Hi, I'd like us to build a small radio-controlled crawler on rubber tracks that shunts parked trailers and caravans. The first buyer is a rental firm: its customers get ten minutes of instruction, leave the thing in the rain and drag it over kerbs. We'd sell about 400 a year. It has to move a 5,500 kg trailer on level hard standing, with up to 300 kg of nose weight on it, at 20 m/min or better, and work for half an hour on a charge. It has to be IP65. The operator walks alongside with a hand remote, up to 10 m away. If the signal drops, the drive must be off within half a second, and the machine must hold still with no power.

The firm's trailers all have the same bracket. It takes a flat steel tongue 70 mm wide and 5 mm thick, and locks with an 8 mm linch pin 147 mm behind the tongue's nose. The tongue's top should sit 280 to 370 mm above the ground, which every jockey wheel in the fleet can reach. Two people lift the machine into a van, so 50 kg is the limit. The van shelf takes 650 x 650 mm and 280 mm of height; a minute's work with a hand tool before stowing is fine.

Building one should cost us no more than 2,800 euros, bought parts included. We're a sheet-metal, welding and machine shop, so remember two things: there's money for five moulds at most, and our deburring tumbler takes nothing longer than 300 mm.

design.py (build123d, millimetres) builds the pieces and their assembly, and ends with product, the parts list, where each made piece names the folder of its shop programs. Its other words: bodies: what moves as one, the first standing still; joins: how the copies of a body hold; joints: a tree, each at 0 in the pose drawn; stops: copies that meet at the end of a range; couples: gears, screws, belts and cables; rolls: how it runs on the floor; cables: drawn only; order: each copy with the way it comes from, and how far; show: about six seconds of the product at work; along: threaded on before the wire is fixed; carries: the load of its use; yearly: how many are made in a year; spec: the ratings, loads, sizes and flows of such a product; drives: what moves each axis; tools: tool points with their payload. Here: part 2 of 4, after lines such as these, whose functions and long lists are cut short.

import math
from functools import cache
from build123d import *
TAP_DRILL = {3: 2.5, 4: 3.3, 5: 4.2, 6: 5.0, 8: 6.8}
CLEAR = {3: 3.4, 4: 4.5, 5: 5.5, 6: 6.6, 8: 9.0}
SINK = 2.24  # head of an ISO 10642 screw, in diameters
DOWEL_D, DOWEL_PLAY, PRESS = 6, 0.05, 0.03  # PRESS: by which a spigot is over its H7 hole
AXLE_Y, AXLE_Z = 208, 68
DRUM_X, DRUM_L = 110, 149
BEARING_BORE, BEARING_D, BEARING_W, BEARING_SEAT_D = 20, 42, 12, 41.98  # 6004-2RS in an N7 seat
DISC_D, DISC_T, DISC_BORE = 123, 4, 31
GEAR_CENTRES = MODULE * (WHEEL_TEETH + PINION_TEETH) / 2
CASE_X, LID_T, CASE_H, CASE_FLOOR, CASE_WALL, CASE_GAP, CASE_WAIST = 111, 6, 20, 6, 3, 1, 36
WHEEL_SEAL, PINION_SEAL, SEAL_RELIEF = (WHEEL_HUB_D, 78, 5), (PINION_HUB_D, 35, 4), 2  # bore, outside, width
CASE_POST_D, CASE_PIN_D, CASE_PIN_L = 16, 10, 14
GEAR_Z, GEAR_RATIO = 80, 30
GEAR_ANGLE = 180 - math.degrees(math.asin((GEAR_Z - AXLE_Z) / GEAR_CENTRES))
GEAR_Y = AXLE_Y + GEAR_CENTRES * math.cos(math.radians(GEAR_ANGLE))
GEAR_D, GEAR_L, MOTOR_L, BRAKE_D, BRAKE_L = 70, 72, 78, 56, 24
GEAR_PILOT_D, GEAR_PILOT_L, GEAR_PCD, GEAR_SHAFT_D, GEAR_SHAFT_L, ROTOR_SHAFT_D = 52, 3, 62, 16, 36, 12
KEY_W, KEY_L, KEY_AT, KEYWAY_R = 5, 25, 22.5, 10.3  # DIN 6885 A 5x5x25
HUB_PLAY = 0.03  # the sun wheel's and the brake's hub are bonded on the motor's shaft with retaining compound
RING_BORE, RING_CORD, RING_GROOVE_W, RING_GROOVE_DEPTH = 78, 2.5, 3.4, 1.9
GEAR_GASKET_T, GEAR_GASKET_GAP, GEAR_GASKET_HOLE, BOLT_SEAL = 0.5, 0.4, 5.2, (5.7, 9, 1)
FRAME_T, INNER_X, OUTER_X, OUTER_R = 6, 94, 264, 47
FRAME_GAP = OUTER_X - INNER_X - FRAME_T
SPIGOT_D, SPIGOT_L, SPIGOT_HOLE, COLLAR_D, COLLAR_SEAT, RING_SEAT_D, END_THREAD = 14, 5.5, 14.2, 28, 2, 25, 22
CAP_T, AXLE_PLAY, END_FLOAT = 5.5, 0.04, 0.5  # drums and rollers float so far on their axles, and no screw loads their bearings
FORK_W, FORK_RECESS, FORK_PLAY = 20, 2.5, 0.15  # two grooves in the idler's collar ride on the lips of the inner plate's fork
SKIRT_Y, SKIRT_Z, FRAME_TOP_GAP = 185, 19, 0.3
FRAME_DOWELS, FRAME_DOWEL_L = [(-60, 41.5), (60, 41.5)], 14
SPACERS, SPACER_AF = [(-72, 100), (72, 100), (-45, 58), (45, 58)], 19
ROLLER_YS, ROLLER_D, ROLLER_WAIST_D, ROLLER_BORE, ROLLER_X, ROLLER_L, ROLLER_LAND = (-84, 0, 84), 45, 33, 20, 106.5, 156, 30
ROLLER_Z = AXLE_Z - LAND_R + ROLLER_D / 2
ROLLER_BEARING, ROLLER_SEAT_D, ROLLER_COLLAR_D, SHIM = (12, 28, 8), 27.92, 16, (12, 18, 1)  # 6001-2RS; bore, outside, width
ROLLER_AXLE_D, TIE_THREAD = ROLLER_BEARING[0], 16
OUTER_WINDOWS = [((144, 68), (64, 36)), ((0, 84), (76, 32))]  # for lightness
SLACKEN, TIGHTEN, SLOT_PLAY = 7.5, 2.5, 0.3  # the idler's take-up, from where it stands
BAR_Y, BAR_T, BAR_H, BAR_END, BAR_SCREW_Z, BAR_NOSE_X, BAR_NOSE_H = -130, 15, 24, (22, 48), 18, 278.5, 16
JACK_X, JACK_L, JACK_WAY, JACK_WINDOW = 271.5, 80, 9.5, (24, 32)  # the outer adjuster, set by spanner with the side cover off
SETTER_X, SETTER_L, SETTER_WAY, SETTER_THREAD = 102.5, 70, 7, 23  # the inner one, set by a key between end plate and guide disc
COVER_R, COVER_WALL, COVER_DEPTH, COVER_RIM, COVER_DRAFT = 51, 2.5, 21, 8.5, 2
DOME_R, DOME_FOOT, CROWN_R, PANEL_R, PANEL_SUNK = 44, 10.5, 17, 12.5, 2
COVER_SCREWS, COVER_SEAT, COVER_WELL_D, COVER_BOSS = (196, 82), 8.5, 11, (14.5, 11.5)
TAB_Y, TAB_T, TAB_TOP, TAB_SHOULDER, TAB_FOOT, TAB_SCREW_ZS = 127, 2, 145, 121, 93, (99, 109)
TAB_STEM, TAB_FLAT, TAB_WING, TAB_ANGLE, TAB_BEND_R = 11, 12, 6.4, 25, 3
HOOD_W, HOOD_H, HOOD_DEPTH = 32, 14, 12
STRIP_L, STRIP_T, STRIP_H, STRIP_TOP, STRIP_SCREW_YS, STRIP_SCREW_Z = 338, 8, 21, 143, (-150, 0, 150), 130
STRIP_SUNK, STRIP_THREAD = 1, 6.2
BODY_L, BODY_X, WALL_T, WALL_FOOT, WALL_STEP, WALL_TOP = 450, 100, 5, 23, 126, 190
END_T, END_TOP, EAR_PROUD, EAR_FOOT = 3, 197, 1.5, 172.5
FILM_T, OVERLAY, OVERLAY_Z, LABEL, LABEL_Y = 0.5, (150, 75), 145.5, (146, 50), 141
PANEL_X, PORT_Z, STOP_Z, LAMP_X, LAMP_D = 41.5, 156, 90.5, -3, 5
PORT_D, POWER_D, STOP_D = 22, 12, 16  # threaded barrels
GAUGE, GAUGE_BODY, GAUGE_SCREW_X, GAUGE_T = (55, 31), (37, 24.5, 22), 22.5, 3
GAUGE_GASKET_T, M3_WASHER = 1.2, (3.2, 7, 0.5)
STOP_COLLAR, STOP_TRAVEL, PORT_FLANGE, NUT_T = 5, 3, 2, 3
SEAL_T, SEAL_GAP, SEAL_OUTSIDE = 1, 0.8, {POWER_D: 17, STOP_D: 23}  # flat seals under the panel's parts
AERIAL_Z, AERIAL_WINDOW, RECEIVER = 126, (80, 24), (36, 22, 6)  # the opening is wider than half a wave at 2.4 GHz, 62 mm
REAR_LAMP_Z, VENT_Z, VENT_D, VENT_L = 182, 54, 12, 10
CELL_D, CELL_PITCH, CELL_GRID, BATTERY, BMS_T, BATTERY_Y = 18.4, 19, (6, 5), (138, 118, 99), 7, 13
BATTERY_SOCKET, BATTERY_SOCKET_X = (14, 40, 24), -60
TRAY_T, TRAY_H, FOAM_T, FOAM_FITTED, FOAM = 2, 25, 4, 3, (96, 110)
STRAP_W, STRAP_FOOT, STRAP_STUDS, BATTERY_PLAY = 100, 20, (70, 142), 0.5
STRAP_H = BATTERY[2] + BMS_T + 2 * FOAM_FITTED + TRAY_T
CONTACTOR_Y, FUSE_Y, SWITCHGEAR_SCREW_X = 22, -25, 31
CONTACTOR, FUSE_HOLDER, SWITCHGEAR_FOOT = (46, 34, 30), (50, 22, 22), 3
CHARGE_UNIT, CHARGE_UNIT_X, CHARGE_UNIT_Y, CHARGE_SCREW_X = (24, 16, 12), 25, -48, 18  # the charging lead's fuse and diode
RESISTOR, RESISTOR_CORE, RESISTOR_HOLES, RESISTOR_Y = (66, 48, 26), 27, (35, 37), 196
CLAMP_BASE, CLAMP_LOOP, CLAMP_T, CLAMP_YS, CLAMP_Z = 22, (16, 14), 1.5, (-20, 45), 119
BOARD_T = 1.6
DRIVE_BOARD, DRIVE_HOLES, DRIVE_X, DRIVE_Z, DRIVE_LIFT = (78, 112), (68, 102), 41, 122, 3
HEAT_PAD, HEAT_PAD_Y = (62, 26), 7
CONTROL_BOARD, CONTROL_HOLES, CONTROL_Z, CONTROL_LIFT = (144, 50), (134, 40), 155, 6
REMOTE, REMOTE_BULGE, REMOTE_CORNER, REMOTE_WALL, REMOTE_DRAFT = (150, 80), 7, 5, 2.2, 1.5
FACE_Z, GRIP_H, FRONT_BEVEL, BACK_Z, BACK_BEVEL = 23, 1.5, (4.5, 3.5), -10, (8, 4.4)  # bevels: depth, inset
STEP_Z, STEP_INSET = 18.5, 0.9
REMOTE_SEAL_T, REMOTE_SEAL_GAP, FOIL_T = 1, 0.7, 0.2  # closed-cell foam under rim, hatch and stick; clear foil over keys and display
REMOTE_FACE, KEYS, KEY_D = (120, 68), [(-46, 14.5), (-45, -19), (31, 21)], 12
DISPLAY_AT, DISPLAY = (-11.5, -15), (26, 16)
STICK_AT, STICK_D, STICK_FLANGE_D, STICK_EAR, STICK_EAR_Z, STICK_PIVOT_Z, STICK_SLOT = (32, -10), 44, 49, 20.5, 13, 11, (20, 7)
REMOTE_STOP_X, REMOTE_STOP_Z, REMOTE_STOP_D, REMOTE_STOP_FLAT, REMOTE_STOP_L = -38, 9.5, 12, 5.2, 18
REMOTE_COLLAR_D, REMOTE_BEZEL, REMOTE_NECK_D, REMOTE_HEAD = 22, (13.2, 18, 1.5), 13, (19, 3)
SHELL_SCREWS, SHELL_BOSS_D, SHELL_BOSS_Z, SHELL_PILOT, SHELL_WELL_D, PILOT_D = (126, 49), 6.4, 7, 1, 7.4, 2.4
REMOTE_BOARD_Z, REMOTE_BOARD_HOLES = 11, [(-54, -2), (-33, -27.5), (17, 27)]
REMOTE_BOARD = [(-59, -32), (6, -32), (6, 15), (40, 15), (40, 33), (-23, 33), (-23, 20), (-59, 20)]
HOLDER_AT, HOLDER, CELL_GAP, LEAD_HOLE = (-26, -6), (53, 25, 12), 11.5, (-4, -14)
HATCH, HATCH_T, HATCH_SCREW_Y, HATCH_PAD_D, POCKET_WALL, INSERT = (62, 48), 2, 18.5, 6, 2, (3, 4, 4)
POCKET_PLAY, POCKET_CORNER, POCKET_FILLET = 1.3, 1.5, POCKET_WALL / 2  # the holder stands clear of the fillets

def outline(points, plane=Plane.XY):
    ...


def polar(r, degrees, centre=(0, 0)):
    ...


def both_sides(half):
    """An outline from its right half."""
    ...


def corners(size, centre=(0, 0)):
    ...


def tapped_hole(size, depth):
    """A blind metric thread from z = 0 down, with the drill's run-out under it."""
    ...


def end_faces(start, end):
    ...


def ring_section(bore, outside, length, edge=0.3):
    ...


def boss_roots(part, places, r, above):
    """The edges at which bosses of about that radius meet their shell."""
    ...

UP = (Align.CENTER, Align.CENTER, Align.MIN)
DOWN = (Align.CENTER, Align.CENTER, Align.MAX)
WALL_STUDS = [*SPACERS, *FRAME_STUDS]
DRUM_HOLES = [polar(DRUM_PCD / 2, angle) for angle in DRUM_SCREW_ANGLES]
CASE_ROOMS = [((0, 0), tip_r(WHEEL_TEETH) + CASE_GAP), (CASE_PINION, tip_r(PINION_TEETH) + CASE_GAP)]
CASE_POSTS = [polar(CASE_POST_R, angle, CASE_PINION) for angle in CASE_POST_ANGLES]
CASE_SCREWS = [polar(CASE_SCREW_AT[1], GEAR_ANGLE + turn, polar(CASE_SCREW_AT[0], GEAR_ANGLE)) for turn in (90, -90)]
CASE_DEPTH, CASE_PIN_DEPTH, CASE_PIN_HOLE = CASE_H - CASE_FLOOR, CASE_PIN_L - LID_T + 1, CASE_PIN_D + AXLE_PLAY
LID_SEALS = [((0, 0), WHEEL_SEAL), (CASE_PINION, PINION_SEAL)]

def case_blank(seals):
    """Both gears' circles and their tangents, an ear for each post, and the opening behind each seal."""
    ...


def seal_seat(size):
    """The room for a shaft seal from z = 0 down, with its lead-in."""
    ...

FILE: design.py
def make_gear_case():  # goes on its lid with flange sealant
    with BuildPart() as case:
        extrude(case_blank(LID_SEALS[:1]), CASE_H, dir=(0, 0, 1))
        with BuildSketch():
            for centre, r in CASE_ROOMS:
                with Locations(centre):
                    Circle(r)
            with Locations(polar(GEAR_CENTRES / 2, GEAR_ANGLE)):
                Rectangle(GEAR_CENTRES, CASE_WAIST, rotation=GEAR_ANGLE)
        extrude(amount=CASE_DEPTH, mode=Mode.SUBTRACT)
        with Locations(Pos(0, 0, CASE_DEPTH) * Rot(180, 0, 0)):
            add(seal_seat(WHEEL_SEAL), mode=Mode.SUBTRACT)
        with Locations(*CASE_POSTS):
            Cylinder(CASE_PIN_HOLE / 2, CASE_PIN_DEPTH, align=UP, mode=Mode.SUBTRACT)
        with Locations(*[(x, y, CASE_H) for x, y in CASE_POSTS]):  # flush screws, beside the belt's teeth
            CounterSinkHole(CLEAR[6] / 2, 6 * SINK / 2, counter_sink_angle=90)
        with Locations(*CASE_SCREWS):
            Hole(CLEAR[4] / 2)
    return case.part


CASE_LIFT = CASE_X - INNER_X - FRAME_T
CASE_POST_OUTSIDE = [(0, -COLLAR_SEAT), (CASE_POST_D / 2, -COLLAR_SEAT, 0.5), (CASE_POST_D / 2, CASE_LIFT),
                     (CASE_PIN_D / 2, CASE_LIFT), (CASE_PIN_D / 2, CASE_LIFT + CASE_PIN_L, 0.8), (0, CASE_LIFT + CASE_PIN_L)]


def make_case_post():  # seated in the frame plate and screwed at both ends; three carry the case when a stone presses the belt against it
    with BuildPart() as post:
        revolve(outline(CASE_POST_OUTSIDE, Plane.XZ), Axis.Z)
        Hole(6 / 2)
    return post.part


def make_shaft_seal(bore, outside, width):
    """Its back on z = 0; the lip is drawn 0.1 into its land and the case a little over its seat."""
    lip, rim = bore / 2 - 0.1, outside / 2 + 0.04
    with BuildPart() as seal:
        revolve(outline([(lip + 0.6, 0), (rim, 0, 0.3), (rim, width), (rim - 1, width), (rim - 1, 1.2), (lip + 1.4, 1.2), (lip + 1, width - 0.8), (lip, width - 1), (lip, width - 1.8)], Plane.XZ), Axis.Z)
    return seal.part


def make_guide_disc():
    with BuildPart() as disc:
        Cylinder(DISC_D / 2, DISC_T, align=UP)
        Hole(DISC_BORE / 2)
        with Locations(*[(x, y, DISC_T) for x, y in DRUM_HOLES]):  # flush screws
            CounterSinkHole(CLEAR[5] / 2, 5 * SINK / 2, counter_sink_angle=90)
    return disc.part


AXLE_SHOULDER, AXLE_STEP, AXLE_END = DRUM_X - INNER_X - FRAME_T, DRUM_X + DRUM_L + END_FLOAT - INNER_X - FRAME_T, FRAME_GAP + SPIGOT_L
AXLE_SHAFT = [(COLLAR_D / 2, AXLE_SHOULDER - 1.5), (RING_SEAT_D / 2, AXLE_SHOULDER), (BEARING_BORE / 2, AXLE_SHOULDER), (BEARING_BORE / 2, AXLE_STEP, 0.5),
              (SPIGOT_D / 2, AXLE_STEP), (SPIGOT_D / 2, AXLE_END, 0.5), (0, AXLE_END)]
AXLE_OUTSIDE = [(0, -COLLAR_SEAT), (COLLAR_D / 2, -COLLAR_SEAT, 0.3), *AXLE_SHAFT]
IDLER_AXLE_OUTSIDE = [(0, FORK_PLAY - FRAME_T), (COLLAR_D / 2, FORK_PLAY - FRAME_T, 0.3), *AXLE_SHAFT]
SETTER_Z, FORK_GROOVE_W, FORK_LIP_Z = SETTER_X - INNER_X - FRAME_T, FRAME_T - FORK_RECESS + 2 * FORK_PLAY, (FORK_RECESS - FRAME_T) / 2


def make_axle():
    with BuildPart() as axle:
        revolve(outline(AXLE_OUTSIDE, Plane.XZ), Axis.Z)
        with Locations((0, 0, AXLE_END)):
            add(tapped_hole(8, END_THREAD), mode=Mode.SUBTRACT)
        with Locations(Pos(0, 0, -COLLAR_SEAT) * Rot(180, 0, 0)):
            add(tapped_hole(6, END_THREAD), mode=Mode.SUBTRACT)
    return axle.part


def make_idler_axle():
    """Its collar slides on the inner plate's fork, which holds it both ways along the axle, and is the nut of the inner adjuster."""
    with BuildPart() as axle:
        revolve(outline(IDLER_AXLE_OUTSIDE, Plane.XZ), Axis.Z)
        with Locations((0, 0, AXLE_END)):
            add(tapped_hole(8, END_THREAD), mode=Mode.SUBTRACT)
        with Locations((0, 0, FORK_LIP_Z)), GridLocations(0, FORK_W + COLLAR_D, 1, 2):
            Box(COLLAR_D, COLLAR_D, FORK_GROOVE_W, mode=Mode.SUBTRACT)
        with Locations(Pos(COLLAR_D / 2, 0, SETTER_Z) * Rot(0, 90, 0)):
            Hole(TAP_DRILL[6] / 2)
            Hole(6 / 2, SETTER_THREAD)
    return axle.part


AXLE_RING_SECTION = ring_section(SPIGOT_HOLE, RING_SEAT_D, FRAME_GAP - AXLE_STEP)
CAP_SINK = (8 * SINK - CLEAR[8]) / 2
CAP_SECTION = [(CLEAR[8] / 2, 0), (COLLAR_D / 2, 0), (COLLAR_D / 2, CAP_T, 0.5), (8 * SINK / 2, CAP_T), (CLEAR[8] / 2, CAP_T - CAP_SINK)]


def make_axle_ring():  # clamped between the axle's step and the outer plate, clear of the bearing
    with BuildPart() as ring:
        revolve(outline(AXLE_RING_SECTION, Plane.XZ), Axis.Z)
    return ring.part


def make_axle_cap():
    with BuildPart() as cap:
        revolve(outline(CAP_SECTION, Plane.XZ), Axis.Z)
    return cap.part


def make_frame_spacer():  # also the nut of a wall stud
    with BuildPart() as spacer:
        with BuildSketch():
            RegularPolygon(SPACER_AF / 2, 6, major_radius=False)
        extrude(amount=FRAME_GAP)
        with end_faces(0, FRAME_GAP):
            add(tapped_hole(8, END_THREAD), mode=Mode.SUBTRACT)
    return spacer.part


ROLLER_SHOULDER, ROLLER_SPIGOT_R = ROLLER_X - INNER_X - FRAME_T, (ROLLER_AXLE_D + PRESS) / 2
ROLLER_AXLE_OUTSIDE = [(0, -SPIGOT_L), (ROLLER_SPIGOT_R, -SPIGOT_L, 0.5), (ROLLER_SPIGOT_R, 0), (ROLLER_COLLAR_D / 2, 0), (ROLLER_COLLAR_D / 2, ROLLER_SHOULDER),
                       (ROLLER_AXLE_D / 2, ROLLER_SHOULDER), (ROLLER_AXLE_D / 2, AXLE_END, 1), (0, AXLE_END)]
ROLLER_END = [(ROLLER_BORE / 2, ROLLER_BEARING[2]), (ROLLER_SEAT_D / 2, ROLLER_BEARING[2]), (ROLLER_SEAT_D / 2, 0, 0.5), (ROLLER_D / 2, 0, 1.5), (ROLLER_D / 2, ROLLER_LAND), (ROLLER_WAIST_D / 2, ROLLER_LAND)]
ROLLER_SECTION = ROLLER_END + [(r, ROLLER_L - z, *edge) for r, z, *edge in ROLLER_END[::-1]]


def make_roller_axle():
    with BuildPart() as axle:
        revolve(outline(ROLLER_AXLE_OUTSIDE, Plane.XZ), Axis.Z)
    return axle.part


def make_roller():  # runs on the belt's two lanes; its waist clears the teeth, and guides them
    with BuildPart() as roller:
        revolve(outline(ROLLER_SECTION, Plane.XZ), Axis.Z)
    return roller.part


BAR_FACES = (INNER_X + FRAME_T, OUTER_X)
BAR_SCREWS = [(BAR_Y, AXLE_Z + side * BAR_SCREW_Z) for side in (1, -1)]


def tension_bar_blank():
    (near, far), (length, height) = BAR_FACES, BAR_END
    slope = length + (height - BAR_H) / 2
    top = [(near, height / 2, 0.5), (near + length, height / 2), (near + slope, BAR_H / 2), (far - slope, BAR_H / 2), (far - length, height / 2), (far, height / 2, 0.5),
           (far, BAR_NOSE_H / 2), (BAR_NOSE_X, BAR_NOSE_H / 2, 1)]
    return outline(top + [(x, -y, *rest) for x, y, *rest in top[::-1]])


def make_tension_bar():  # ties the frame plates together at the idler's end and takes the thrust of both adjusters
    with BuildPart() as bar:
        extrude(tension_bar_blank(), BAR_T, dir=(0, 0, 1))
        with Locations((JACK_X, 0)):
            Hole(8 / 2)
        with Locations(*[Pos(x, side * BAR_SCREW_Z, BAR_T / 2) * Rot(0, turn, 0) for x, turn in zip(BAR_FACES, (-90, 90)) for side in (1, -1)]):
            add(tapped_hole(6, TIE_THREAD), mode=Mode.SUBTRACT)
    return bar.part


GEAR_SCREWS = [polar(GEAR_PCD / 2, 45 + 90 * k, (GEAR_Y, GEAR_Z)) for k in range(4)]
ROLLER_PLACES = [(y, ROLLER_Z) for y in ROLLER_YS]
POST_PLACES = [(AXLE_Y + y, AXLE_Z + z) for y, z in CASE_POSTS]
SUNK_SCREWS = [*BAR_SCREWS, (AXLE_Y, AXLE_Z), *POST_PLACES]
TAKE_UP_L = AXLE_Y + BAR_Y - BAR_T / 2  # from the idler to the tension bar
RING_D, FORK_END, RECESS_W = RING_BORE + RING_CORD, SLACKEN - AXLE_Y, COLLAR_D + 2 * SLOT_PLAY


def inner_plate_blank():
    with BuildSketch() as blank:
        add(outline(both_sides([(SKIRT_Y, SKIRT_Z), (SKIRT_Y + 10, WALL_FOOT), (BODY_L / 2, WALL_FOOT), (BODY_L / 2, WALL_STEP - FRAME_TOP_GAP)])))
        fillet(blank.vertices(), 3)
        with Locations((FORK_END + RECESS_W / 2, AXLE_Z)):  # the fork for the idler's collar
            RectangleRounded(2 * RECESS_W, FORK_W + SLOT_PLAY, 3, align=(Align.MAX, Align.CENTER), mode=Mode.SUBTRACT)
        with Locations((-AXLE_Y, AXLE_Z)):  # the way of its adjuster
            Rectangle(TAKE_UP_L, SETTER_WAY, align=(Align.MIN, Align.CENTER), mode=Mode.SUBTRACT)
        with Locations(*WALL_STUDS):
            Circle(CLEAR[8] / 2, mode=Mode.SUBTRACT)
    return blank.sketch


def make_inner_plate():
    with BuildPart() as plate:
        extrude(inner_plate_blank(), FRAME_T, dir=(0, 0, 1))
        with Locations((GEAR_Y, GEAR_Z)):
            Hole(GEAR_PILOT_D / 2 + 0.02)
        with Locations((AXLE_Y, AXLE_Z, FRAME_T)):
            Hole((COLLAR_D + AXLE_PLAY) / 2, COLLAR_SEAT)
        with Locations(*[(y, z, FRAME_T) for y, z in POST_PLACES]):
            Hole((CASE_POST_D + AXLE_PLAY) / 2, COLLAR_SEAT)
        for places, d in ((ROLLER_PLACES, ROLLER_AXLE_D), (FRAME_DOWELS, DOWEL_D + 2 * DOWEL_PLAY), (GEAR_SCREWS, CLEAR[5])):
            with Locations(*places):
                Hole(d / 2)
        with BuildSketch(), Locations((GEAR_Y, GEAR_Z)):  # O-ring groove
            Circle((RING_D + RING_GROOVE_W) / 2)
            Circle((RING_D - RING_GROOVE_W) / 2, mode=Mode.SUBTRACT)
        extrude(amount=RING_GROOVE_DEPTH, mode=Mode.SUBTRACT)
        with BuildSketch():  # recess behind the fork's lips
            SlotCenterPoint((-BODY_L / 2, AXLE_Z), (FORK_END, AXLE_Z), RECESS_W)
        extrude(amount=FORK_RECESS, mode=Mode.SUBTRACT)
        with Locations(*[Pos(y, z) * Rot(180, 0, 0) for y, z in SUNK_SCREWS]):
            CounterSinkHole(CLEAR[6] / 2, 6 * SINK / 2, counter_sink_angle=90)
    return plate.part


TAB_SCREWS = [(side * TAB_Y, z) for side in (1, -1) for z in TAB_SCREW_ZS]
OUTER_THREADS = [*corners(COVER_SCREWS, (0, AXLE_Z)), *TAB_SCREWS]


def outer_plate_blank():
    with BuildSketch() as blank:
        with Locations((0, AXLE_Z)):
            SlotCenterToCenter(2 * AXLE_Y, 2 * OUTER_R)
        with Locations((AXLE_Y, AXLE_Z)):
            Circle(SPIGOT_HOLE / 2, mode=Mode.SUBTRACT)
        with Locations((-AXLE_Y, AXLE_Z)):  # the idler's slot, and the way of its adjuster
            SlotCenterPoint(((SLACKEN - TIGHTEN) / 2, 0), (SLACKEN, 0), SPIGOT_HOLE, mode=Mode.SUBTRACT)
            Rectangle(TAKE_UP_L, JACK_WAY, align=(Align.MIN, Align.CENTER), mode=Mode.SUBTRACT)
        with Locations((BAR_Y + BAR_T / 2, AXLE_Z)):  # for the tension bar's nose, and for a spanner behind it
            Rectangle(2 * (BAR_T + SLOT_PLAY), BAR_NOSE_H + 2 * SLOT_PLAY, mode=Mode.SUBTRACT)
            RectangleRounded(*JACK_WINDOW, 3, align=(Align.MIN, Align.CENTER), mode=Mode.SUBTRACT)
        with Locations(*SPACERS):
            Circle(CLEAR[8] / 2, mode=Mode.SUBTRACT)
        with Locations(*BAR_SCREWS):
            Circle(CLEAR[6] / 2, mode=Mode.SUBTRACT)
        with Locations(*ROLLER_PLACES):
            Circle(ROLLER_AXLE_D / 2 + 0.1, mode=Mode.SUBTRACT)
        for centre, size in OUTER_WINDOWS:
            with Locations(centre):
                SlotOverall(*size, mode=Mode.SUBTRACT)
    return blank.sketch


def make_outer_plate():
    with BuildPart() as plate:
        extrude(outer_plate_blank(), FRAME_T, dir=(0, 0, 1))
        with Locations(*OUTER_THREADS):
            Hole(4 / 2)
    return plate.part


def cover_form(wall):
    """The side cover's outside, or with a wall the room inside it: a rim, a dome and a sunk panel."""
    lean = math.tan(math.radians(COVER_DRAFT))
    r, rim, foot, crown = COVER_R - wall, COVER_RIM - wall, (DOME_R - wall, DOME_FOOT - wall * 0.6), (CROWN_R, COVER_DEPTH - wall)
    panel, edge = COVER_DEPTH - PANEL_SUNK - wall, 2 - wall / 2
    with BuildSketch() as half:
        with BuildLine():
            Polyline(crown, (PANEL_R + PANEL_SUNK + wall / 2, crown[1]), (PANEL_R + wall / 2, panel), (0, panel), (0, 0), (r, 0), (r - lean * rim, rim), (foot[0] + 0.6, rim), foot)
            TangentArc(crown, foot, tangent=(1, -0.06))
        make_face()
        fillet([v for v in half.vertices() if abs(v.Y - rim) < 0.01 and v.X > r - 1], edge)
    with BuildPart() as form:
        extrude(Plane.YZ * half.sketch, AXLE_Y, both=True)
        mirror(about=Plane.XZ)
        for end in (1, -1):
            add(Rot(0, 0, 90 - 90 * end) * Pos(AXLE_Y, 0) * Solid.revolve((Plane.YZ * half.sketch).face(), -180, Axis.Z))
        with BuildSketch(), Locations((0, COVER_R + 0.5 - HOOD_H / 2)), GridLocations(2 * TAB_Y, 0, 2, 1):  # hoods under the guide tabs
            RectangleRounded(HOOD_W - 2 * wall, HOOD_H - 2 * wall, 1.5)
        extrude(amount=HOOD_DEPTH - wall, taper=COVER_DRAFT)
    return form.part


def cover_room():
    with BuildPart() as room:
        add(cover_form(COVER_WALL))
        with Locations(*[(x, y, FRAME_T) for x, y in corners(COVER_SCREWS)]):  # bosses that bear on the frame plate
            Cone(COVER_WELL_D / 2 + 2, COVER_WELL_D / 2 + 2.5, COVER_DEPTH - FRAME_T, align=UP, mode=Mode.SUBTRACT)
        fillet(boss_roots(room, corners(COVER_SCREWS), COVER_WELL_D / 2 + 2.3, FRAME_T + 0.01), 0.7)
    return room.part


def make_side_cover():
    with BuildPart() as cover:
        add(cover_form(0))
        with BuildSketch(), Locations(*corners(COVER_SCREWS)):  # a collar round each screw's well
            Circle(COVER_BOSS[0] / 2 + 0.4)
        extrude(amount=COVER_BOSS[1], taper=COVER_DRAFT)
        add(cover_room(), mode=Mode.SUBTRACT)
        with Locations(*[(x, y, COVER_SEAT) for x, y in corners(COVER_SCREWS)]):
            Cone(COVER_WELL_D / 2, COVER_WELL_D / 2 + 0.5, COVER_DEPTH - COVER_SEAT, align=UP, mode=Mode.SUBTRACT)
            Cylinder(CLEAR[4] / 2, COVER_SEAT - FRAME_T, align=DOWN, mode=Mode.SUBTRACT)
    return cover.part


def make_guide_tab():
    """The stem lies on z = 0; the wings of the head flare up, away from the belt."""
    centre = (TAB_FLAT / 2, TAB_BEND_R + TAB_T)
    inner, outer = polar(TAB_BEND_R, TAB_ANGLE - 90, centre), polar(TAB_BEND_R + TAB_T, TAB_ANGLE - 90, centre)
    with BuildSketch() as head:
        with BuildLine():
            Line((0, 0), (TAB_FLAT / 2, 0))
            RadiusArc((TAB_FLAT / 2, 0), outer, -TAB_BEND_R - TAB_T)
            Polyline(outer, polar(TAB_WING, TAB_ANGLE, outer), polar(TAB_WING, TAB_ANGLE, inner), inner)
            RadiusArc(inner, (TAB_FLAT / 2, TAB_T), TAB_BEND_R)
            Line((TAB_FLAT / 2, TAB_T), (0, TAB_T))
            mirror(about=Plane.YZ)
        make_face()
    with BuildPart() as tab:
        extrude(Plane.XZ.offset(-TAB_SHOULDER) * head.sketch, TAB_TOP - TAB_SHOULDER, dir=(0, 1, 0))
        with Locations((0, TAB_FOOT)):
            Box(TAB_STEM, TAB_SHOULDER - TAB_FOOT, TAB_T, align=(Align.CENTER, Align.MIN, Align.MIN))
        with Locations(*[(0, z) for z in TAB_SCREW_ZS]):
            Hole(CLEAR[4] / 2)
    return tab.part


def make_guide_strip():
    with BuildPart() as strip:
        with Locations((0, STRIP_TOP - STRIP_H / 2)):
            Box(STRIP_L, STRIP_H, STRIP_T, align=UP)
        with Locations(*[(y, STRIP_SCREW_Z, STRIP_T) for y in STRIP_SCREW_YS]):
            CounterSinkHole(CLEAR[4] / 2, 4 * SINK / 2 + STRIP_SUNK, counter_sink_angle=90)
    return strip.part


# ---- Gearmotor, its output face at z = 0

GEAR_THREADS, MOTOR_END = [polar(GEAR_PCD / 2, 45 + 90 * k) for k in range(4)], -GEAR_L - MOTOR_L
GEAR_THREAD_L, MOTOR_PLUG_R, MOTOR_FLANGE, MOTOR_PILOT_D, MOTOR_SHAFT_L, SUN_D = 11, 31, 8, 40, 18, 18
BRAKE_SCREWS, BRAKE_THREAD_L = [polar(24.5, 30 + 120 * k) for k in range(3)], 8


def make_gearbox_housing():
    """The ring gear's case, with the output bearings and the lip seal in its nose."""
    r, seal, hub, pilot = GEAR_D / 2, 12.55, SUN_D / 2 + 0.1, MOTOR_PILOT_D / 2 + 0.02
    section = [(seal, GEAR_PILOT_L), (GEAR_PILOT_D / 2, GEAR_PILOT_L, 0.5), (GEAR_PILOT_D / 2, 0), (r, 0, 0.3), (r, -GEAR_L, 1), (pilot, -GEAR_L), (pilot, 3 - GEAR_L),
               (hub, 3 - GEAR_L), (hub, 16 - GEAR_L), (28, 16 - GEAR_L), (28, -20), (seal, -20)]
    with BuildPart() as housing:
        revolve(outline(section, Plane.XZ), Axis.Z)
        with Locations(*GEAR_THREADS):
            Hole(5 / 2, GEAR_THREAD_L)
        with Locations(*[(x, y, -GEAR_L) for x, y in GEAR_THREADS]):
            Hole(4 / 2, GEAR_THREAD_L)
    return housing.part


def make_gearbox_gasket():
    with BuildPart() as gasket:
        Cylinder(GEAR_D / 2, GEAR_GASKET_T, align=UP)
        Hole(GEAR_PILOT_D / 2 + 0.1)
        with Locations(*GEAR_THREADS):
            Hole(GEAR_GASKET_HOLE / 2)
    return gasket.part


def make_gearbox_input():
    """The first sun wheel, whose hub is bonded on the motor's shaft."""
    seat, bore = MOTOR_SHAFT_L - GEAR_L + 1, (ROTOR_SHAFT_D + HUB_PLAY) / 2
    section = [(0, -38), (6, -38), (6, seat + 2), (SUN_D / 2, seat + 2), (SUN_D / 2, 4 - GEAR_L), (bore, 4 - GEAR_L), (bore, seat), (0, seat)]
    with BuildPart() as sun:
        revolve(outline(section, Plane.XZ), Axis.Z)
    return sun.part


def make_gearbox_output():
    """Planet carriers and output shaft."""
    sun, back = SUN_D / 2 + 0.5, 16.2 - GEAR_L
    section = [(0, GEAR_SHAFT_L), (GEAR_SHAFT_D / 2, GEAR_SHAFT_L, 0.8), (GEAR_SHAFT_D / 2, GEAR_PILOT_L), (12.5, GEAR_PILOT_L), (12.5, -20.2), (27, -20.2), (27, back), (sun, back), (sun, -37), (0, -37)]
    with BuildPart() as output:
        revolve(outline(section, Plane.XZ), Axis.Z)
        with BuildSketch(Plane.YZ.offset(GEAR_SHAFT_D / 2 - 3)), Locations((0, KEY_AT)):
            SlotOverall(KEY_L, KEY_W, rotation=90)
        extrude(amount=KEY_W, mode=Mode.SUBTRACT)
    return output.part


def make_key():
    with BuildPart() as key:
        with BuildSketch(Plane.YZ.offset(GEAR_SHAFT_D / 2 - 3)), Locations((0, KEY_AT)):
            SlotOverall(KEY_L, KEY_W, rotation=90)
        extrude(amount=KEY_W)
    return key.part


def make_motor_stator():
    """Case, winding and Hall board, with the outlet of its leads, which are plugged in at the drive board."""
    r, shaft, pilot = GEAR_D / 2, ROTOR_SHAFT_D / 2 + 0.05, MOTOR_PILOT_D / 2
    section = [(shaft, 2.5 - GEAR_L), (pilot, 2.5 - GEAR_L, 0.5), (pilot, -GEAR_L), (r, -GEAR_L, 1), (r, MOTOR_END, 1), (shaft, MOTOR_END), (shaft, MOTOR_END + 12),
               (20, MOTOR_END + 12), (20, -GEAR_L - 12), (shaft, -GEAR_L - 12)]
    with BuildPart() as stator:
        revolve(outline(section, Plane.XZ), Axis.Z)
        with BuildSketch(Plane.XY.offset(MOTOR_END)), PolarLocations(GEAR_PCD / 2 + 3, 4, 45):  # flutes for the flange screws
            SlotOverall(15, 9)
        extrude(amount=MOTOR_L - MOTOR_FLANGE, mode=Mode.SUBTRACT)
        with Locations(*[(x, y, -GEAR_L) for x, y in GEAR_THREADS]):
            Hole(CLEAR[4] / 2, MOTOR_FLANGE)
        with Locations(*[(x, y, MOTOR_END) for x, y in BRAKE_SCREWS]):
            Hole(3 / 2, BRAKE_THREAD_L)
        with Locations((0, MOTOR_PLUG_R, MOTOR_END)):
            Box(20, 5, 14, align=DOWN)
    return stator.part


def make_motor_rotor():
    r, nose, tail = ROTOR_SHAFT_D / 2, MOTOR_SHAFT_L - GEAR_L, MOTOR_END - BRAKE_L + 4
    section = [(0, nose), (r, nose, 0.5), (r, -GEAR_L - 12.2), (19.5, -GEAR_L - 12.2), (19.5, MOTOR_END + 12.2), (r, MOTOR_END + 12.2), (r, tail, 0.5), (0, tail)]
    with BuildPart() as rotor:
        revolve(outline(section, Plane.XZ), Axis.Z)
    return rotor.part

def make_brake_body():
    """Magnet, springs and armature."""
    r, shaft, end = BRAKE_D / 2, ROTOR_SHAFT_D / 2 + 0.5, MOTOR_END - BRAKE_L
    section = [(21, MOTOR_END), (r, MOTOR_END), (r, end, 0.5), (0, end), (0, end + 3), (shaft, end + 3), (shaft, MOTOR_END - 7.4), (21, MOTOR_END - 7.4)]
    with BuildPart() as body:
        revolve(outline(section, Plane.XZ), Axis.Z)
        with Locations(*[(x, y, MOTOR_END) for x, y in BRAKE_SCREWS]):
            Hole(CLEAR[3] / 2, BRAKE_L)
    return body.part


def make_brake_disc():
    """Friction disc and its splined steel hub as one piece."""
    with BuildPart() as disc:
        with Locations((0, 0, MOTOR_END - 0.2)):
            Cylinder(20.5, 7, align=DOWN)
            Hole((ROTOR_SHAFT_D + HUB_PLAY) / 2, BRAKE_L)
    return disc.part


# ---- Battery and electrics

def make_battery():
    """Sixty 18650 cells in three holders, under their protection board."""
    width, length, height = BATTERY
    with BuildPart() as pack:
        with BuildSketch(Plane.YZ), Locations((0, height / 2)), GridLocations(CELL_PITCH, CELL_PITCH, *CELL_GRID):
            Circle(CELL_D / 2)
        extrude(amount=width / 2 - 1, both=True)
        with GridLocations(width / 2 - 6, 0, 3, 1):
            Box(12, length, height, align=UP)
        with Locations((0, 0, height)):
            Box(width, length, BMS_T, align=UP)
        Box(width, length, 1.5, align=UP)
        with Locations((BATTERY_SOCKET_X, 0, height + BMS_T)):  # keyed socket for power and charging
            Box(*BATTERY_SOCKET, align=UP)
    return pack.part


def folded(points, thickness):
    """The section of a sheet along its mid-line, bent to an inside radius of one thickness."""
    with BuildLine() as line:
        FilletPolyline(*points, radius=1.5 * thickness)
    with BuildSketch() as section:
        with BuildLine():
            add(line.wire().offset_2d(thickness / 2, side=Side.LEFT, closed=False))
            add(line.wire().offset_2d(thickness / 2, side=Side.RIGHT, closed=False))
            for at in (0, 1):
                across = (line.wire() % at).rotate(Axis.Z, 90) * thickness / 2
                Line(line.wire() @ at - across, line.wire() @ at + across)
        make_face()
    return section.sketch


TRAY_HALF, STRAP_HALF = (size / 2 + BATTERY_PLAY + TRAY_T / 2 for size in BATTERY[:2])
TRAY_L = 2 * (STRAP_HALF + STRAP_FOOT)
SWITCHGEAR_HOLES = [*((side * SWITCHGEAR_SCREW_X, y) for y in (CONTACTOR_Y, FUSE_Y) for side in (1, -1)),
                    *((x + side * CHARGE_SCREW_X, CHARGE_UNIT_Y) for x in (-CHARGE_UNIT_X, CHARGE_UNIT_X) for side in (1, -1))]


def make_battery_tray():
    line = [(-TRAY_HALF, TRAY_H), (-TRAY_HALF, TRAY_T / 2), (TRAY_HALF, TRAY_T / 2), (TRAY_HALF, TRAY_H)]
    with BuildPart() as tray:
        extrude(Plane.XZ * folded(line, TRAY_T), TRAY_L / 2, both=True)
        with Locations(*corners(STRAP_STUDS)):
            Hole(CLEAR[5] / 2)
    return tray.part


STRAP_HOLE_D = 6.5


def make_battery_strap():
    half = [(STRAP_HALF, STRAP_H - TRAY_T / 2), (STRAP_HALF, TRAY_T / 2), (STRAP_HALF + STRAP_FOOT, TRAY_T / 2)]
    with BuildPart() as strap:
        extrude(Plane.YZ * folded([(-y, z) for y, z in half[::-1]] + half, TRAY_T), STRAP_W / 2, both=True)
        with Locations(*corners(STRAP_STUDS)):
            Hole(STRAP_HOLE_D / 2)
        with Locations(*SWITCHGEAR_HOLES):
            Hole(4 / 2)
    return strap.part


def make_battery_pad():
    with BuildPart() as pad:
        with BuildSketch():
            RectangleRounded(*FOAM, 3)
        extrude(amount=FOAM_T)
    return pad.part


def make_footed_case(size, screw_x):
    """A case on a foot with two screw holes."""
    with BuildPart() as unit:
        Box(*size, align=UP)
        fillet(unit.edges().filter_by(Axis.Z), 3)
        with BuildSketch():
            SlotCenterToCenter(2 * screw_x, 13)
            with GridLocations(2 * screw_x, 0, 2, 1):
                Circle(CLEAR[4] / 2, mode=Mode.SUBTRACT)
        extrude(amount=SWITCHGEAR_FOOT)
    return unit.part


def make_switchgear(size):
    """Two studs on its back take the heavy leads."""
    with BuildPart() as unit:
        add(make_footed_case(size, SWITCHGEAR_SCREW_X))
        with BuildSketch(Plane.XZ.offset(-size[1] / 2)), Locations((0, size[2] - 8)), GridLocations(size[0] / 2, 0, 2, 1):
            RegularPolygon(5, 6)
        extrude(amount=-5)
    return unit.part


def make_contactor():
    return make_switchgear(CONTACTOR)


def make_fuse_holder():
    return make_switchgear(FUSE_HOLDER)


def make_braking_resistor():
    length, width, height = RESISTOR
    with BuildPart() as resistor:
        Box(length, width, SWITCHGEAR_FOOT, align=UP)
        with Locations(*corners(RESISTOR_HOLES)):
            Hole(CLEAR[4] / 2)
        Box(length, RESISTOR_CORE, height, align=UP)
        with Locations((0, 0, height / 2 + 2)), GridLocations(0, RESISTOR_CORE, 1, 2), Locations(Rot(90, 0, 0)), GridLocations(0, 4, 1, 5):  # fins
            Box(length, 2, 6, mode=Mode.SUBTRACT)
    return resistor.part


def make_cable_clamp():
    """A self-adhesive base on z = 0 and the loop in which the cables lie."""
    with BuildPart() as clamp:
        with BuildSketch(Plane.YZ), Locations((0, CLAMP_LOOP[1] / 2 + CLAMP_T)):
            RectangleRounded(CLAMP_LOOP[0] + 2 * CLAMP_T, CLAMP_LOOP[1] + 2 * CLAMP_T, 3 + CLAMP_T)
            RectangleRounded(*CLAMP_LOOP, 3, mode=Mode.SUBTRACT)
        extrude(amount=4, both=True)
        Box(CLAMP_BASE, CLAMP_BASE, CLAMP_T, align=UP)
    return clamp.part


def make_board(size, holes):
    with BuildPart() as board:
        with BuildSketch():
            RectangleRounded(*size, 2)
            with Locations(*corners(holes)):
                Circle(3.2 / 2, mode=Mode.SUBTRACT)
        extrude(amount=BOARD_T)
    return board.part


def make_drive_board():
    return make_board(DRIVE_BOARD, DRIVE_HOLES)


def make_control_board():
    return make_board(CONTROL_BOARD, CONTROL_HOLES)


def make_heat_pad():
    with BuildPart() as pad:
        Box(*HEAT_PAD, DRIVE_LIFT + 0.5, align=UP)
    return pad.part


def make_receiver():
    with BuildPart() as module:
        Box(*RECEIVER, align=DOWN)
        fillet(module.edges().filter_by(Axis.Z), 2)
    return module.part


# ---- Panel parts, the panel's face at z = 0

def make_panel_nut(d):
    with BuildPart() as nut:
        with BuildSketch():
            RegularPolygon(d / 2 + 2, 6, major_radius=False)
            Circle(d / 2, mode=Mode.SUBTRACT)
        extrude(amount=-NUT_T)
    return nut.part


def make_flat_seal(d):
    with BuildPart() as seal:
        Cylinder(SEAL_OUTSIDE[d] / 2, SEAL_T, align=UP)
        Hole(d / 2)
    return seal.part


def make_vent():  # evens out the pressure in the body, and lets the gas of a failing cell out
    with BuildPart() as vent:
        with BuildSketch():
            RegularPolygon(SEAL_OUTSIDE[VENT_D] / 2, 6, major_radius=False)
        extrude(amount=4)
        Cylinder(SEAL_OUTSIDE[VENT_D] / 2 - 1, 6, align=UP)
        Cylinder(VENT_D / 2, VENT_L, align=DOWN)
        Cylinder(VENT_D / 2 - 2.5, VENT_L, align=DOWN, mode=Mode.SUBTRACT)
    return vent.part


def port_outline(inset):
    half = [(5 - inset, inset - 14), (11 - inset, inset - 8), (18 - inset, inset - 5), (18 - inset, 6 - inset), (12 - inset, 9 - inset), (9 - inset, 13 - inset)]
    with BuildSketch() as sketch:
        add(outline(both_sides(half)))
        fillet(sketch.vertices(), 2)
    return sketch.sketch


PORT_L, PORT_WELL_D = 26, 16


def make_charge_socket():
    with BuildPart() as socket:
        extrude(port_outline(0), PORT_FLANGE, dir=(0, 0, 1))
        Cylinder(PORT_D / 2, PORT_L, align=DOWN)
        with Locations((0, 0, PORT_FLANGE)):
            Cylinder(PORT_WELL_D / 2, 16, align=DOWN, mode=Mode.SUBTRACT)
        with Locations((0, 0, PORT_FLANGE - 16)), PolarLocations(4, 3, 30):
            Cylinder(1.2, 9, align=UP)
    return socket.part


def make_port_seal():
    with BuildPart() as seal:
        extrude(port_outline(0), SEAL_T, dir=(0, 0, 1))
        Hole(PORT_D / 2)
    return seal.part


def make_port_cap():
    with BuildPart() as cap:
        extrude(port_outline(0.5), 5, dir=(0, 0, 1))
        chamfer(cap.edges().group_by(Axis.Z)[-1], 0.8)
        with Locations((0, 12, 0)):  # its hinge strap
            Box(9, 4, 6, align=UP)
        Cylinder(PORT_WELL_D / 2, 4, align=DOWN)
    return cap.part


POWER_L = 20


def make_power_button():
    with BuildPart() as button:
        revolve(outline([(0, 0.8), (8.5, 0.8, 0.4), (8.5, 0), (POWER_D / 2, 0), (POWER_D / 2, -POWER_L), (0, -POWER_L)], Plane.XZ), Axis.Z)
    return button.part


def make_stop_body(d, collar_d, length):
    stem = d / 2 - 2
    section = [(stem, STOP_COLLAR), (collar_d / 2, STOP_COLLAR, 1), (collar_d / 2, 0), (d / 2, 0), (d / 2, -length), (0, -length), (0, -4 - STOP_TRAVEL), (stem, -4 - STOP_TRAVEL)]
    with BuildPart() as body:
        revolve(outline(section, Plane.XZ), Axis.Z)
    return body.part


def make_stop_head(d, head_d, height):
    stem, under = d / 2 - 2.1, STOP_COLLAR + STOP_TRAVEL
    with BuildPart() as head:
        revolve(outline([(0, -4), (stem, -4), (stem, under), (head_d / 2 - 2, under), (head_d / 2, under + height / 3), (head_d / 2, under + height), (0, under + height)], Plane.XZ), Axis.Z)
        fillet(head.edges().group_by(Axis.Z)[-1], height / 3)
    return head.part


GAUGE_BARS, GAUGE_BAR, GAUGE_BAR_PITCH, GAUGE_WINDOW, GAUGE_LENS = 10, (1.8, 6), 2.6, (27, 8), (30, 11, 0.3)


def make_gauge():
    with BuildPart() as gauge:
        with BuildSketch():
            RectangleRounded(*GAUGE, 4)
            with GridLocations(2 * GAUGE_SCREW_X, 0, 2, 1):
                Circle(CLEAR[3] / 2, mode=Mode.SUBTRACT)
        extrude(amount=GAUGE_T)
        with BuildSketch(Plane.XY.offset(GAUGE_T)):
            RectangleRounded(GAUGE_BODY[0], GAUGE_BODY[1], 2)
            Rectangle(*GAUGE_WINDOW, mode=Mode.SUBTRACT)
        extrude(amount=1.2)
        with Locations((0, 0, GAUGE_T)):
            Box(*GAUGE_LENS, align=UP, mode=Mode.SUBTRACT)
        Box(*GAUGE_BODY, align=DOWN)
    return gauge.part


def make_gauge_gasket():
    with BuildPart() as gasket:
        with BuildSketch():
            RectangleRounded(*GAUGE, 4)
            Rectangle(*GAUGE_BODY[:2], mode=Mode.SUBTRACT)
            with GridLocations(2 * GAUGE_SCREW_X, 0, 2, 1):
                Circle(CLEAR[3] / 2, mode=Mode.SUBTRACT)
        extrude(amount=GAUGE_GASKET_T)
    return gasket.part


def make_gauge_bars():
    with BuildPart() as bars:
        Box(*GAUGE_LENS, align=UP)
        with GridLocations(GAUGE_BAR_PITCH, 0, GAUGE_BARS, 1):
            Box(*GAUGE_BAR, 1, align=UP)
    return bars.part


def make_lamp():
    """A flat-topped 5 mm LED, its flange under z = 0."""
    with BuildPart() as lamp:
        Cylinder(LAMP_D / 2, END_T + FILM_T, align=UP)
        Cylinder(LAMP_D / 2 + 0.5, 5, align=DOWN)
    return lamp.part


# ---- Remote

def remote_outline(inset, z):
    x, y = REMOTE[0] / 2 - inset, REMOTE[1] / 2 - inset
    with BuildSketch(Plane.XY.offset(z)) as sketch:
        with BuildLine():
            for side in (1, -1):
                ThreePointArc((side * (x - REMOTE_BULGE), -side * y), (side * x, 0), (side * (x - REMOTE_BULGE), side * y))
                Line((side * (x - REMOTE_BULGE), side * y), (-side * (x - REMOTE_BULGE), side * y))
        make_face()
        fillet(sketch.vertices(), REMOTE_CORNER)
    return sketch.sketch


def remote_form(top, bevel, wall):
    """A shell's outside from the seam to z = top, or with a wall the room inside it."""
    way = math.copysign(1, top)
    knee, lean = top - way * (bevel[0] + wall / 3), math.tan(math.radians(REMOTE_DRAFT))
    with BuildPart() as form:
        loft([remote_outline(wall, 0), remote_outline(wall + lean * abs(knee), knee), remote_outline(wall / 2 + bevel[1], top - way * wall)], ruled=True)
        fillet(form.edges().group_by(Axis.Z)[-1 if top > 0 else 0], 1 if wall else 2)
    return form.part


STICK_SCREWS = [(STICK_AT[0] + side * STICK_EAR, STICK_AT[1] + side * STICK_EAR) for side in (1, -1)]
FRONT_BOSSES = [*((x, y, SHELL_BOSS_Z) for x, y in corners(SHELL_SCREWS)), *((x, y, REMOTE_BOARD_Z + BOARD_T) for x, y in REMOTE_BOARD_HOLES), *((x, y, STICK_EAR_Z) for x, y in STICK_SCREWS)]
BOSS_DRAFT, SHELL_SEAT = math.tan(math.radians(0.7)), 2.5


def stop_barrel(play):
    """The section of the stop switch's thread, with the flat that keeps it from turning."""
    with BuildSketch() as section:
        Circle(REMOTE_STOP_D / 2 + play)
        with Locations((REMOTE_STOP_FLAT + play, 0)):
            Rectangle(REMOTE_STOP_D, REMOTE_STOP_D, align=(Align.MIN, Align.CENTER), mode=Mode.SUBTRACT)
    return section.sketch


def stop_hole(length):
    """From inside the front shell out through its top wall."""
    with BuildPart() as hole:
        extrude(Pos(REMOTE_STOP_X, REMOTE[1] / 2 - 2 * REMOTE_WALL, REMOTE_STOP_Z) * Rot(-90, 0, 0) * stop_barrel(0.1), length, dir=(0, 1, 0))
    return hole.part


def remote_front_room():
    ceiling = FACE_Z - REMOTE_WALL
    with BuildPart() as room:
        add(remote_form(FACE_Z, (FRONT_BEVEL[0] - GRIP_H + 0.5, FRONT_BEVEL[1] - 1), REMOTE_WALL))
        for x, y, z in FRONT_BOSSES:
            with Locations((x, y, z)):
                Cone(SHELL_BOSS_D / 2 - 0.2, SHELL_BOSS_D / 2 - 0.2 + BOSS_DRAFT * (FACE_Z - z), FACE_Z - z, align=UP, mode=Mode.SUBTRACT)
                Cone(PILOT_D / 2, PILOT_D / 2 - BOSS_DRAFT * (ceiling - z), ceiling - z + 0.5, align=UP)
        fillet(boss_roots(room, FRONT_BOSSES, SHELL_BOSS_D / 2, ceiling - 4), 0.6)
    return room.part


def remote_windows(play):
    with BuildSketch() as windows:
        with Locations(*KEYS):
            Circle(KEY_D / 2 + play)
        with Locations(DISPLAY_AT):
            RectangleRounded(DISPLAY[0] + 2 * play, DISPLAY[1] + 2 * play, 0.5)
        with Locations(STICK_AT):
            Circle(STICK_D / 2 + play)
    return windows.sketch


def make_remote_front():
    half = REMOTE_FACE[0] / 2 + 0.5
    with BuildPart() as shell:
        add(remote_form(FACE_Z + GRIP_H, FRONT_BEVEL, 0))
        extrude(outline(both_sides([(half, FACE_Z), (half + 3 * GRIP_H, FACE_Z + 2 * GRIP_H)]), Plane.XZ), REMOTE[1], both=True, mode=Mode.SUBTRACT)
        with BuildSketch(Plane.XY.offset(STEP_Z)):
            Rectangle(REMOTE[0] + 2, REMOTE[1] + 2)
            add(remote_outline(STEP_INSET, 0), mode=Mode.SUBTRACT)
        extrude(amount=FRONT_BEVEL[0], mode=Mode.SUBTRACT)
        add(remote_front_room(), mode=Mode.SUBTRACT)
        add(stop_hole(3 * REMOTE_WALL), mode=Mode.SUBTRACT)
        extrude(Pos(0, 0, FACE_Z - REMOTE_WALL) * remote_windows(0.25), REMOTE_WALL, dir=(0, 0, 1), mode=Mode.SUBTRACT)
    return shell.part


BOSS_SEAT_Z, HATCH_SEAT = SHELL_BOSS_Z + REMOTE_SEAL_GAP, BACK_Z + HATCH_T + REMOTE_SEAL_GAP
POCKET_ROOF, POCKET = BACK_Z + HATCH_T + HOLDER[2] + 0.3, (HOLDER[0] + 2 * POCKET_PLAY, HOLDER[1] + 2 * POCKET_PLAY)
HATCH_SCREWS = [(0, side * HATCH_SCREW_Y) for side in (1, -1)]


def back_bosses():
    """They rise past the rim; each takes a boss of the front shell in its top, which sets the shells in line and the squeeze of their gasket."""
    top, r = BOSS_SEAT_Z + SHELL_PILOT, SHELL_WELL_D / 2 + 1.5
    with BuildPart() as bosses:
        with Locations(*[(x, y, top) for x, y in corners(SHELL_SCREWS)]):
            Cone(r + BOSS_DRAFT * (top - BACK_Z), r, top - BACK_Z, align=DOWN)
            Cylinder(SHELL_BOSS_D / 2 - 0.05, SHELL_PILOT, align=DOWN, mode=Mode.SUBTRACT)
    return bosses.part


def cell_pocket(wall):
    """The recess for the hatch and the pocket for the cell holder, or with a wall their outside."""
    with BuildPart() as pocket:
        for (length, width), corner, top in (((HATCH[0] + 0.6, HATCH[1] + 0.6), 3.3, HATCH_SEAT), (POCKET, POCKET_CORNER, POCKET_ROOF)):
            with BuildSketch(Plane.XY.offset(BACK_Z)), Locations(HOLDER_AT):
                RectangleRounded(length + 2 * wall, width + 2 * wall, corner + wall)
            extrude(amount=top + wall - BACK_Z, taper=1)
        fillet(pocket.edges().group_by(Axis.Z)[-1], POCKET_FILLET + wall)
        if wall:  # the root of the pocket's wall
            fillet(pocket.faces().filter_by(Plane.XY).sort_by(Axis.Z)[1].inner_wires()[0].edges(), POCKET_FILLET)
    return pocket.part


def remote_back_room():
    with BuildPart() as room:
        add(remote_form(BACK_Z, BACK_BEVEL, REMOTE_WALL))
        add([back_bosses(), cell_pocket(POCKET_WALL)], mode=Mode.SUBTRACT)
        with Locations((*HOLDER_AT, HATCH_SEAT)), Locations(*HATCH_SCREWS):  # bosses for the hatch's inserts
            Cone(INSERT[1] + 0.3, INSERT[1] + 0.2, INSERT[2] + 2.8, align=UP, mode=Mode.SUBTRACT)
    return room.part


def make_remote_back():
    with BuildPart() as shell:
        add(remote_form(BACK_Z, BACK_BEVEL, 0))
        add(remote_back_room(), mode=Mode.SUBTRACT)
        add([back_bosses() & Pos(0, 0, -1) * Box(*REMOTE, FACE_Z, align=UP, mode=Mode.PRIVATE), cell_pocket(POCKET_WALL)])
        add(cell_pocket(0), mode=Mode.SUBTRACT)
        with Locations(*[(x, y, BOSS_SEAT_Z - SHELL_SEAT) for x, y in corners(SHELL_SCREWS)]):
            Cone(SHELL_WELL_D / 2 + BOSS_DRAFT * (BOSS_SEAT_Z - BACK_Z), SHELL_WELL_D / 2, BOSS_SEAT_Z - BACK_Z, align=DOWN, mode=Mode.SUBTRACT)
            Cylinder(CLEAR[3] / 2, SHELL_SEAT, align=UP, mode=Mode.SUBTRACT)
        with Locations((*HOLDER_AT, BACK_Z + HATCH_T)), Locations(*HATCH_SCREWS):  # pads that stop the hatch
            Cylinder(HATCH_PAD_D / 2, REMOTE_SEAL_GAP, align=UP)
            Cylinder(INSERT[1] / 2, INSERT[2] + 1.5, align=UP, mode=Mode.SUBTRACT)
        with Locations((*LEAD_HOLE, POCKET_ROOF)):  # the holder's glue shuts it round the leads
            Cylinder(3 / 2, POCKET_WALL, align=UP, mode=Mode.SUBTRACT)
    return shell.part


def make_shell_gasket():
    with BuildPart() as gasket:
        with BuildSketch():
            add(remote_outline(0, 0))
            add(remote_outline(REMOTE_WALL, 0), mode=Mode.SUBTRACT)
        extrude(amount=REMOTE_SEAL_T)
    return gasket.part


def make_cell_hatch():
    with BuildPart() as hatch:
        with BuildSketch():
            RectangleRounded(*HATCH, 3)
        extrude(amount=HATCH_T)
        with Locations(*[(x, y, HATCH_T) for x, y in HATCH_SCREWS]):
            CounterSinkHole(CLEAR[3] / 2, 3 * SINK / 2, counter_sink_angle=90)
    return hatch.part


def make_hatch_gasket():
    with BuildPart() as gasket:
        with BuildSketch():
            RectangleRounded(*HATCH, 3)
            RectangleRounded(*POCKET, POCKET_CORNER, mode=Mode.SUBTRACT)
            with Locations(*HATCH_SCREWS):
                Circle(HATCH_PAD_D / 2 + 0.2, mode=Mode.SUBTRACT)
        extrude(amount=REMOTE_SEAL_T)
    return gasket.part


def make_stick_gasket():
    with BuildPart() as gasket:
        Cylinder(STICK_FLANGE_D / 2, REMOTE_SEAL_T, align=UP)
        Hole(STICK_D / 2)
    return gasket.part


def make_remote_foil():  # shuts the face under the overlay; the keys are pressed and the display is read through it
    with BuildPart() as foil:
        with BuildSketch():
            RectangleRounded(*REMOTE_FACE, 1)
            with Locations(STICK_AT):
                Circle(STICK_D / 2 + 0.25, mode=Mode.SUBTRACT)
        extrude(amount=FOIL_T)
    return foil.part


def make_remote_stop_switch():
    with BuildPart() as switch:
        Cylinder(REMOTE_COLLAR_D / 2, STOP_COLLAR, align=UP)
        chamfer(switch.edges().group_by(Axis.Z)[-1], 0.8)
        extrude(stop_barrel(0), REMOTE_STOP_L, dir=(0, 0, -1))
        with Locations((0, 0, STOP_COLLAR)):
            Hole(REMOTE_BEZEL[0] / 2, STOP_COLLAR - 1)
    return switch.part


def make_remote_stop_head():
    foot, under, (d, height) = 1 + STOP_TRAVEL, STOP_COLLAR + REMOTE_BEZEL[2] + STOP_TRAVEL + 0.5, REMOTE_HEAD
    with BuildPart() as head:
        revolve(outline([(0, foot), (REMOTE_NECK_D / 2, foot), (REMOTE_NECK_D / 2, under), (d / 2, under, 0.8), (d / 2, under + height), (0, under + height)], Plane.XZ), Axis.Z)
        fillet(head.edges().group_by(Axis.Z)[-1], height / 2)
    return head.part


def make_remote_overlay():
    with BuildPart() as film:
        with BuildSketch():
            RectangleRounded(*REMOTE_FACE, 1)
            add(remote_windows(0.25), mode=Mode.SUBTRACT)
        extrude(amount=FILM_T)
    return film.part


def make_remote_board():
    with BuildPart() as board:
        with BuildSketch() as sketch:
            add(outline(REMOTE_BOARD))
            fillet(sketch.vertices(), 1.5)
            with Locations(*REMOTE_BOARD_HOLES):
                Circle(3.2 / 2, mode=Mode.SUBTRACT)
        extrude(amount=BOARD_T)
    return board.part


ON_BOARD = FACE_Z - REMOTE_BOARD_Z - BOARD_T


def make_remote_key():
    with BuildPart() as key:
        Box(6, 6, 4, align=UP)
        with Locations((0, 0, 4)):
            Cylinder(KEY_D / 2, ON_BOARD - 4, align=UP)
        fillet(key.edges().group_by(Axis.Z)[-1], 0.5)
    return key.part


def make_display():
    with BuildPart() as display:
        Box(DISPLAY[0] + 3, DISPLAY[1] + 3, 5, align=UP)
        Box(*DISPLAY, ON_BOARD, align=UP)
    return display.part


STICK_BALL_R, STICK_FLOOR, STICK_FLANGE_Z = 11, -2, FACE_Z - REMOTE_WALL - REMOTE_SEAL_GAP


def make_stick_gimbal():
    """A closed, dished well with the cradle in which the stick rocks, and a flange for its gasket."""
    r, top = STICK_D / 2, FACE_Z + 1
    with BuildPart() as gimbal:
        revolve(outline([(0, STICK_FLOOR), (r, STICK_FLOOR), (r, top, 0.4), (r - 1.5, top), (r - 3, STICK_PIVOT_Z + 5), (r - 8, STICK_PIVOT_Z + 1), (0, STICK_PIVOT_Z + 1)], Plane.XZ), Axis.Z)
        with BuildSketch(Plane.XY.offset(STICK_FLANGE_Z)):
            Circle(STICK_FLANGE_D / 2)
            Circle(r - 1, mode=Mode.SUBTRACT)
        extrude(amount=-1.5)
        with BuildSketch(Plane.XY.offset(STICK_EAR_Z)):
            SlotCenterToCenter(2 * math.sqrt(2) * STICK_EAR, 7, rotation=45)
            Circle(r - 1, mode=Mode.SUBTRACT)
            with Locations((STICK_EAR, STICK_EAR), (-STICK_EAR, -STICK_EAR)):
                Circle(CLEAR[3] / 2, mode=Mode.SUBTRACT)
        extrude(amount=-2)
        with Locations(Pos(0, 0, STICK_PIVOT_Z) * Rot(0, 90, 0)):
            Cylinder(7, STICK_D - 4)
            Cylinder(STICK_BALL_R - 1, 26)
        with Locations((0, 0, STICK_PIVOT_Z)):
            Sphere(5.1, mode=Mode.SUBTRACT)
            with Locations((0, 0, 3)):
                Cone(3.8, 6.9, 8, align=UP, mode=Mode.SUBTRACT)
        with BuildSketch(Plane.XY.offset(STICK_PIVOT_Z + 6)):
            RectangleRounded(*STICK_SLOT, 1.5)
        extrude(amount=STICK_BALL_R, mode=Mode.SUBTRACT)
    return gimbal.part


def make_stick():
    with BuildPart() as stick:
        Sphere(5)
        Cylinder(2, 18, align=UP)
        with Locations((0, 0, 17)):
            Cone(3, 4, 10, align=UP)
    return stick.part


def make_cell_holder():
    with BuildPart() as holder:
        Box(*HOLDER, align=UP)
        with Locations((0, 0, 1.5)), GridLocations(0, CELL_GAP, 1, 2):
            Box(44.3, 10.7, HOLDER[2], align=UP, mode=Mode.SUBTRACT)
    return holder.part


def make_cell():  # IEC LR03
    with BuildPart() as cell:
        revolve(outline([(0, 0), (5.15, 0, 0.4), (5.15, 43.1, 0.4), (1.85, 43.1), (1.85, 44.3), (0, 44.3)], Plane.XZ), Axis.Z)
    return cell.part


# ---- Standard parts

HEX_KEY = {3: 2.5, 4: 3}
CAP_HEAD = {3: 5.5, 4: 7}
BUTTON_HEAD = {4: (7.6, 2.2), 5: (9.5, 2.75), 6: (10.5, 3.3), 8: (14, 4.4)}
NUT_AF = {3: 5.5, 4: 7, 5: 8, 8: 13}
LOCK_NUT = {3: (2.4, 4, 4.9), 4: (3.2, 5, 6.2), 5: (4.7, 6.2, 7.1)}  # height of the steel, height in all, collar


def hex_socket(across, top, depth):
    with BuildPart() as socket:
        with BuildSketch(Plane.XY.offset(top)):
            RegularPolygon(across / 2, 6, major_radius=False)
        extrude(amount=-depth)
    return socket.part


def shank(d, length):
    return [(0, -length), (d / 2, -length, d / 10)]


def make_cap_screw(d, length):
    with BuildPart() as screw:
        revolve(outline([*shank(d, length), (d / 2, 0), (CAP_HEAD[d] / 2, 0), (CAP_HEAD[d] / 2, d, d / 10), (0, d)], Plane.XZ), Axis.Z)
        add(hex_socket(HEX_KEY[d], d, 0.55 * d), mode=Mode.SUBTRACT)
    return screw.part


def make_button_screw(d, length):
    head, height = BUTTON_HEAD[d]
    with BuildPart() as screw:
        with BuildSketch(Plane.XZ):
            with BuildLine():
                Polyline((0.21 * head, height), (0, height), (0, -length), (0.4 * d, -length), (d / 2, d / 10 - length), (d / 2, 0), (head / 2, 0), (head / 2, 0.15 * height))
                RadiusArc((head / 2, 0.15 * height), (0.21 * head, height), -0.55 * head)
            make_face()
        revolve(axis=Axis.Z)
        add(hex_socket(0.6 * d, height, 0.6 * height), mode=Mode.SUBTRACT)
    return screw.part


def make_sunk_screw(d, length):
    with BuildPart() as screw:
        revolve(outline([*shank(d, length), (d / 2, -d * (SINK - 1) / 2), (d * SINK / 2, 0), (0, 0)], Plane.XZ), Axis.Z)
        add(hex_socket(0.6 * d, 0, 0.44 * d), mode=Mode.SUBTRACT)
    return screw.part


def make_pan_screw(d, length):
    with BuildPart() as screw:
        revolve(outline([*shank(d, length), (d / 2, 0), (0.93 * d, 0), (0.93 * d, 2.4, 1.2), (0, 2.4)], Plane.XZ), Axis.Z)
        with Locations(Pos(0, 0, 2.4), Pos(0, 0, 2.4) * Rot(0, 0, 90)):
            Box(2.8, 0.7, 1.3, align=DOWN, mode=Mode.SUBTRACT)
    return screw.part


def make_washer_screw(d, length, washer):
    """A pan screw with its captive washer, which bears on z = 0."""
    with BuildPart() as screw:
        add(make_pan_screw(d, length).moved(Pos(0, 0, washer[2])))
        Cylinder(washer[1] / 2, washer[2], align=UP)
    return screw.part


def make_hex_bolt(d, length):
    with BuildPart() as bolt:
        revolve(outline([*shank(d, length), (d / 2, 0), (0, 0)], Plane.XZ), Axis.Z)
        add(hex_socket(NUT_AF[d], 0.66 * d, 0.66 * d))
    return bolt.part


def make_set_screw(d, length):
    with BuildPart() as screw:
        revolve(outline([*shank(d, length), (d / 2, 0), (0, 0)], Plane.XZ), Axis.Z)
        add(hex_socket(d / 2, 0, 0.4 * d), mode=Mode.SUBTRACT)
    return screw.part


DOG_L = 3
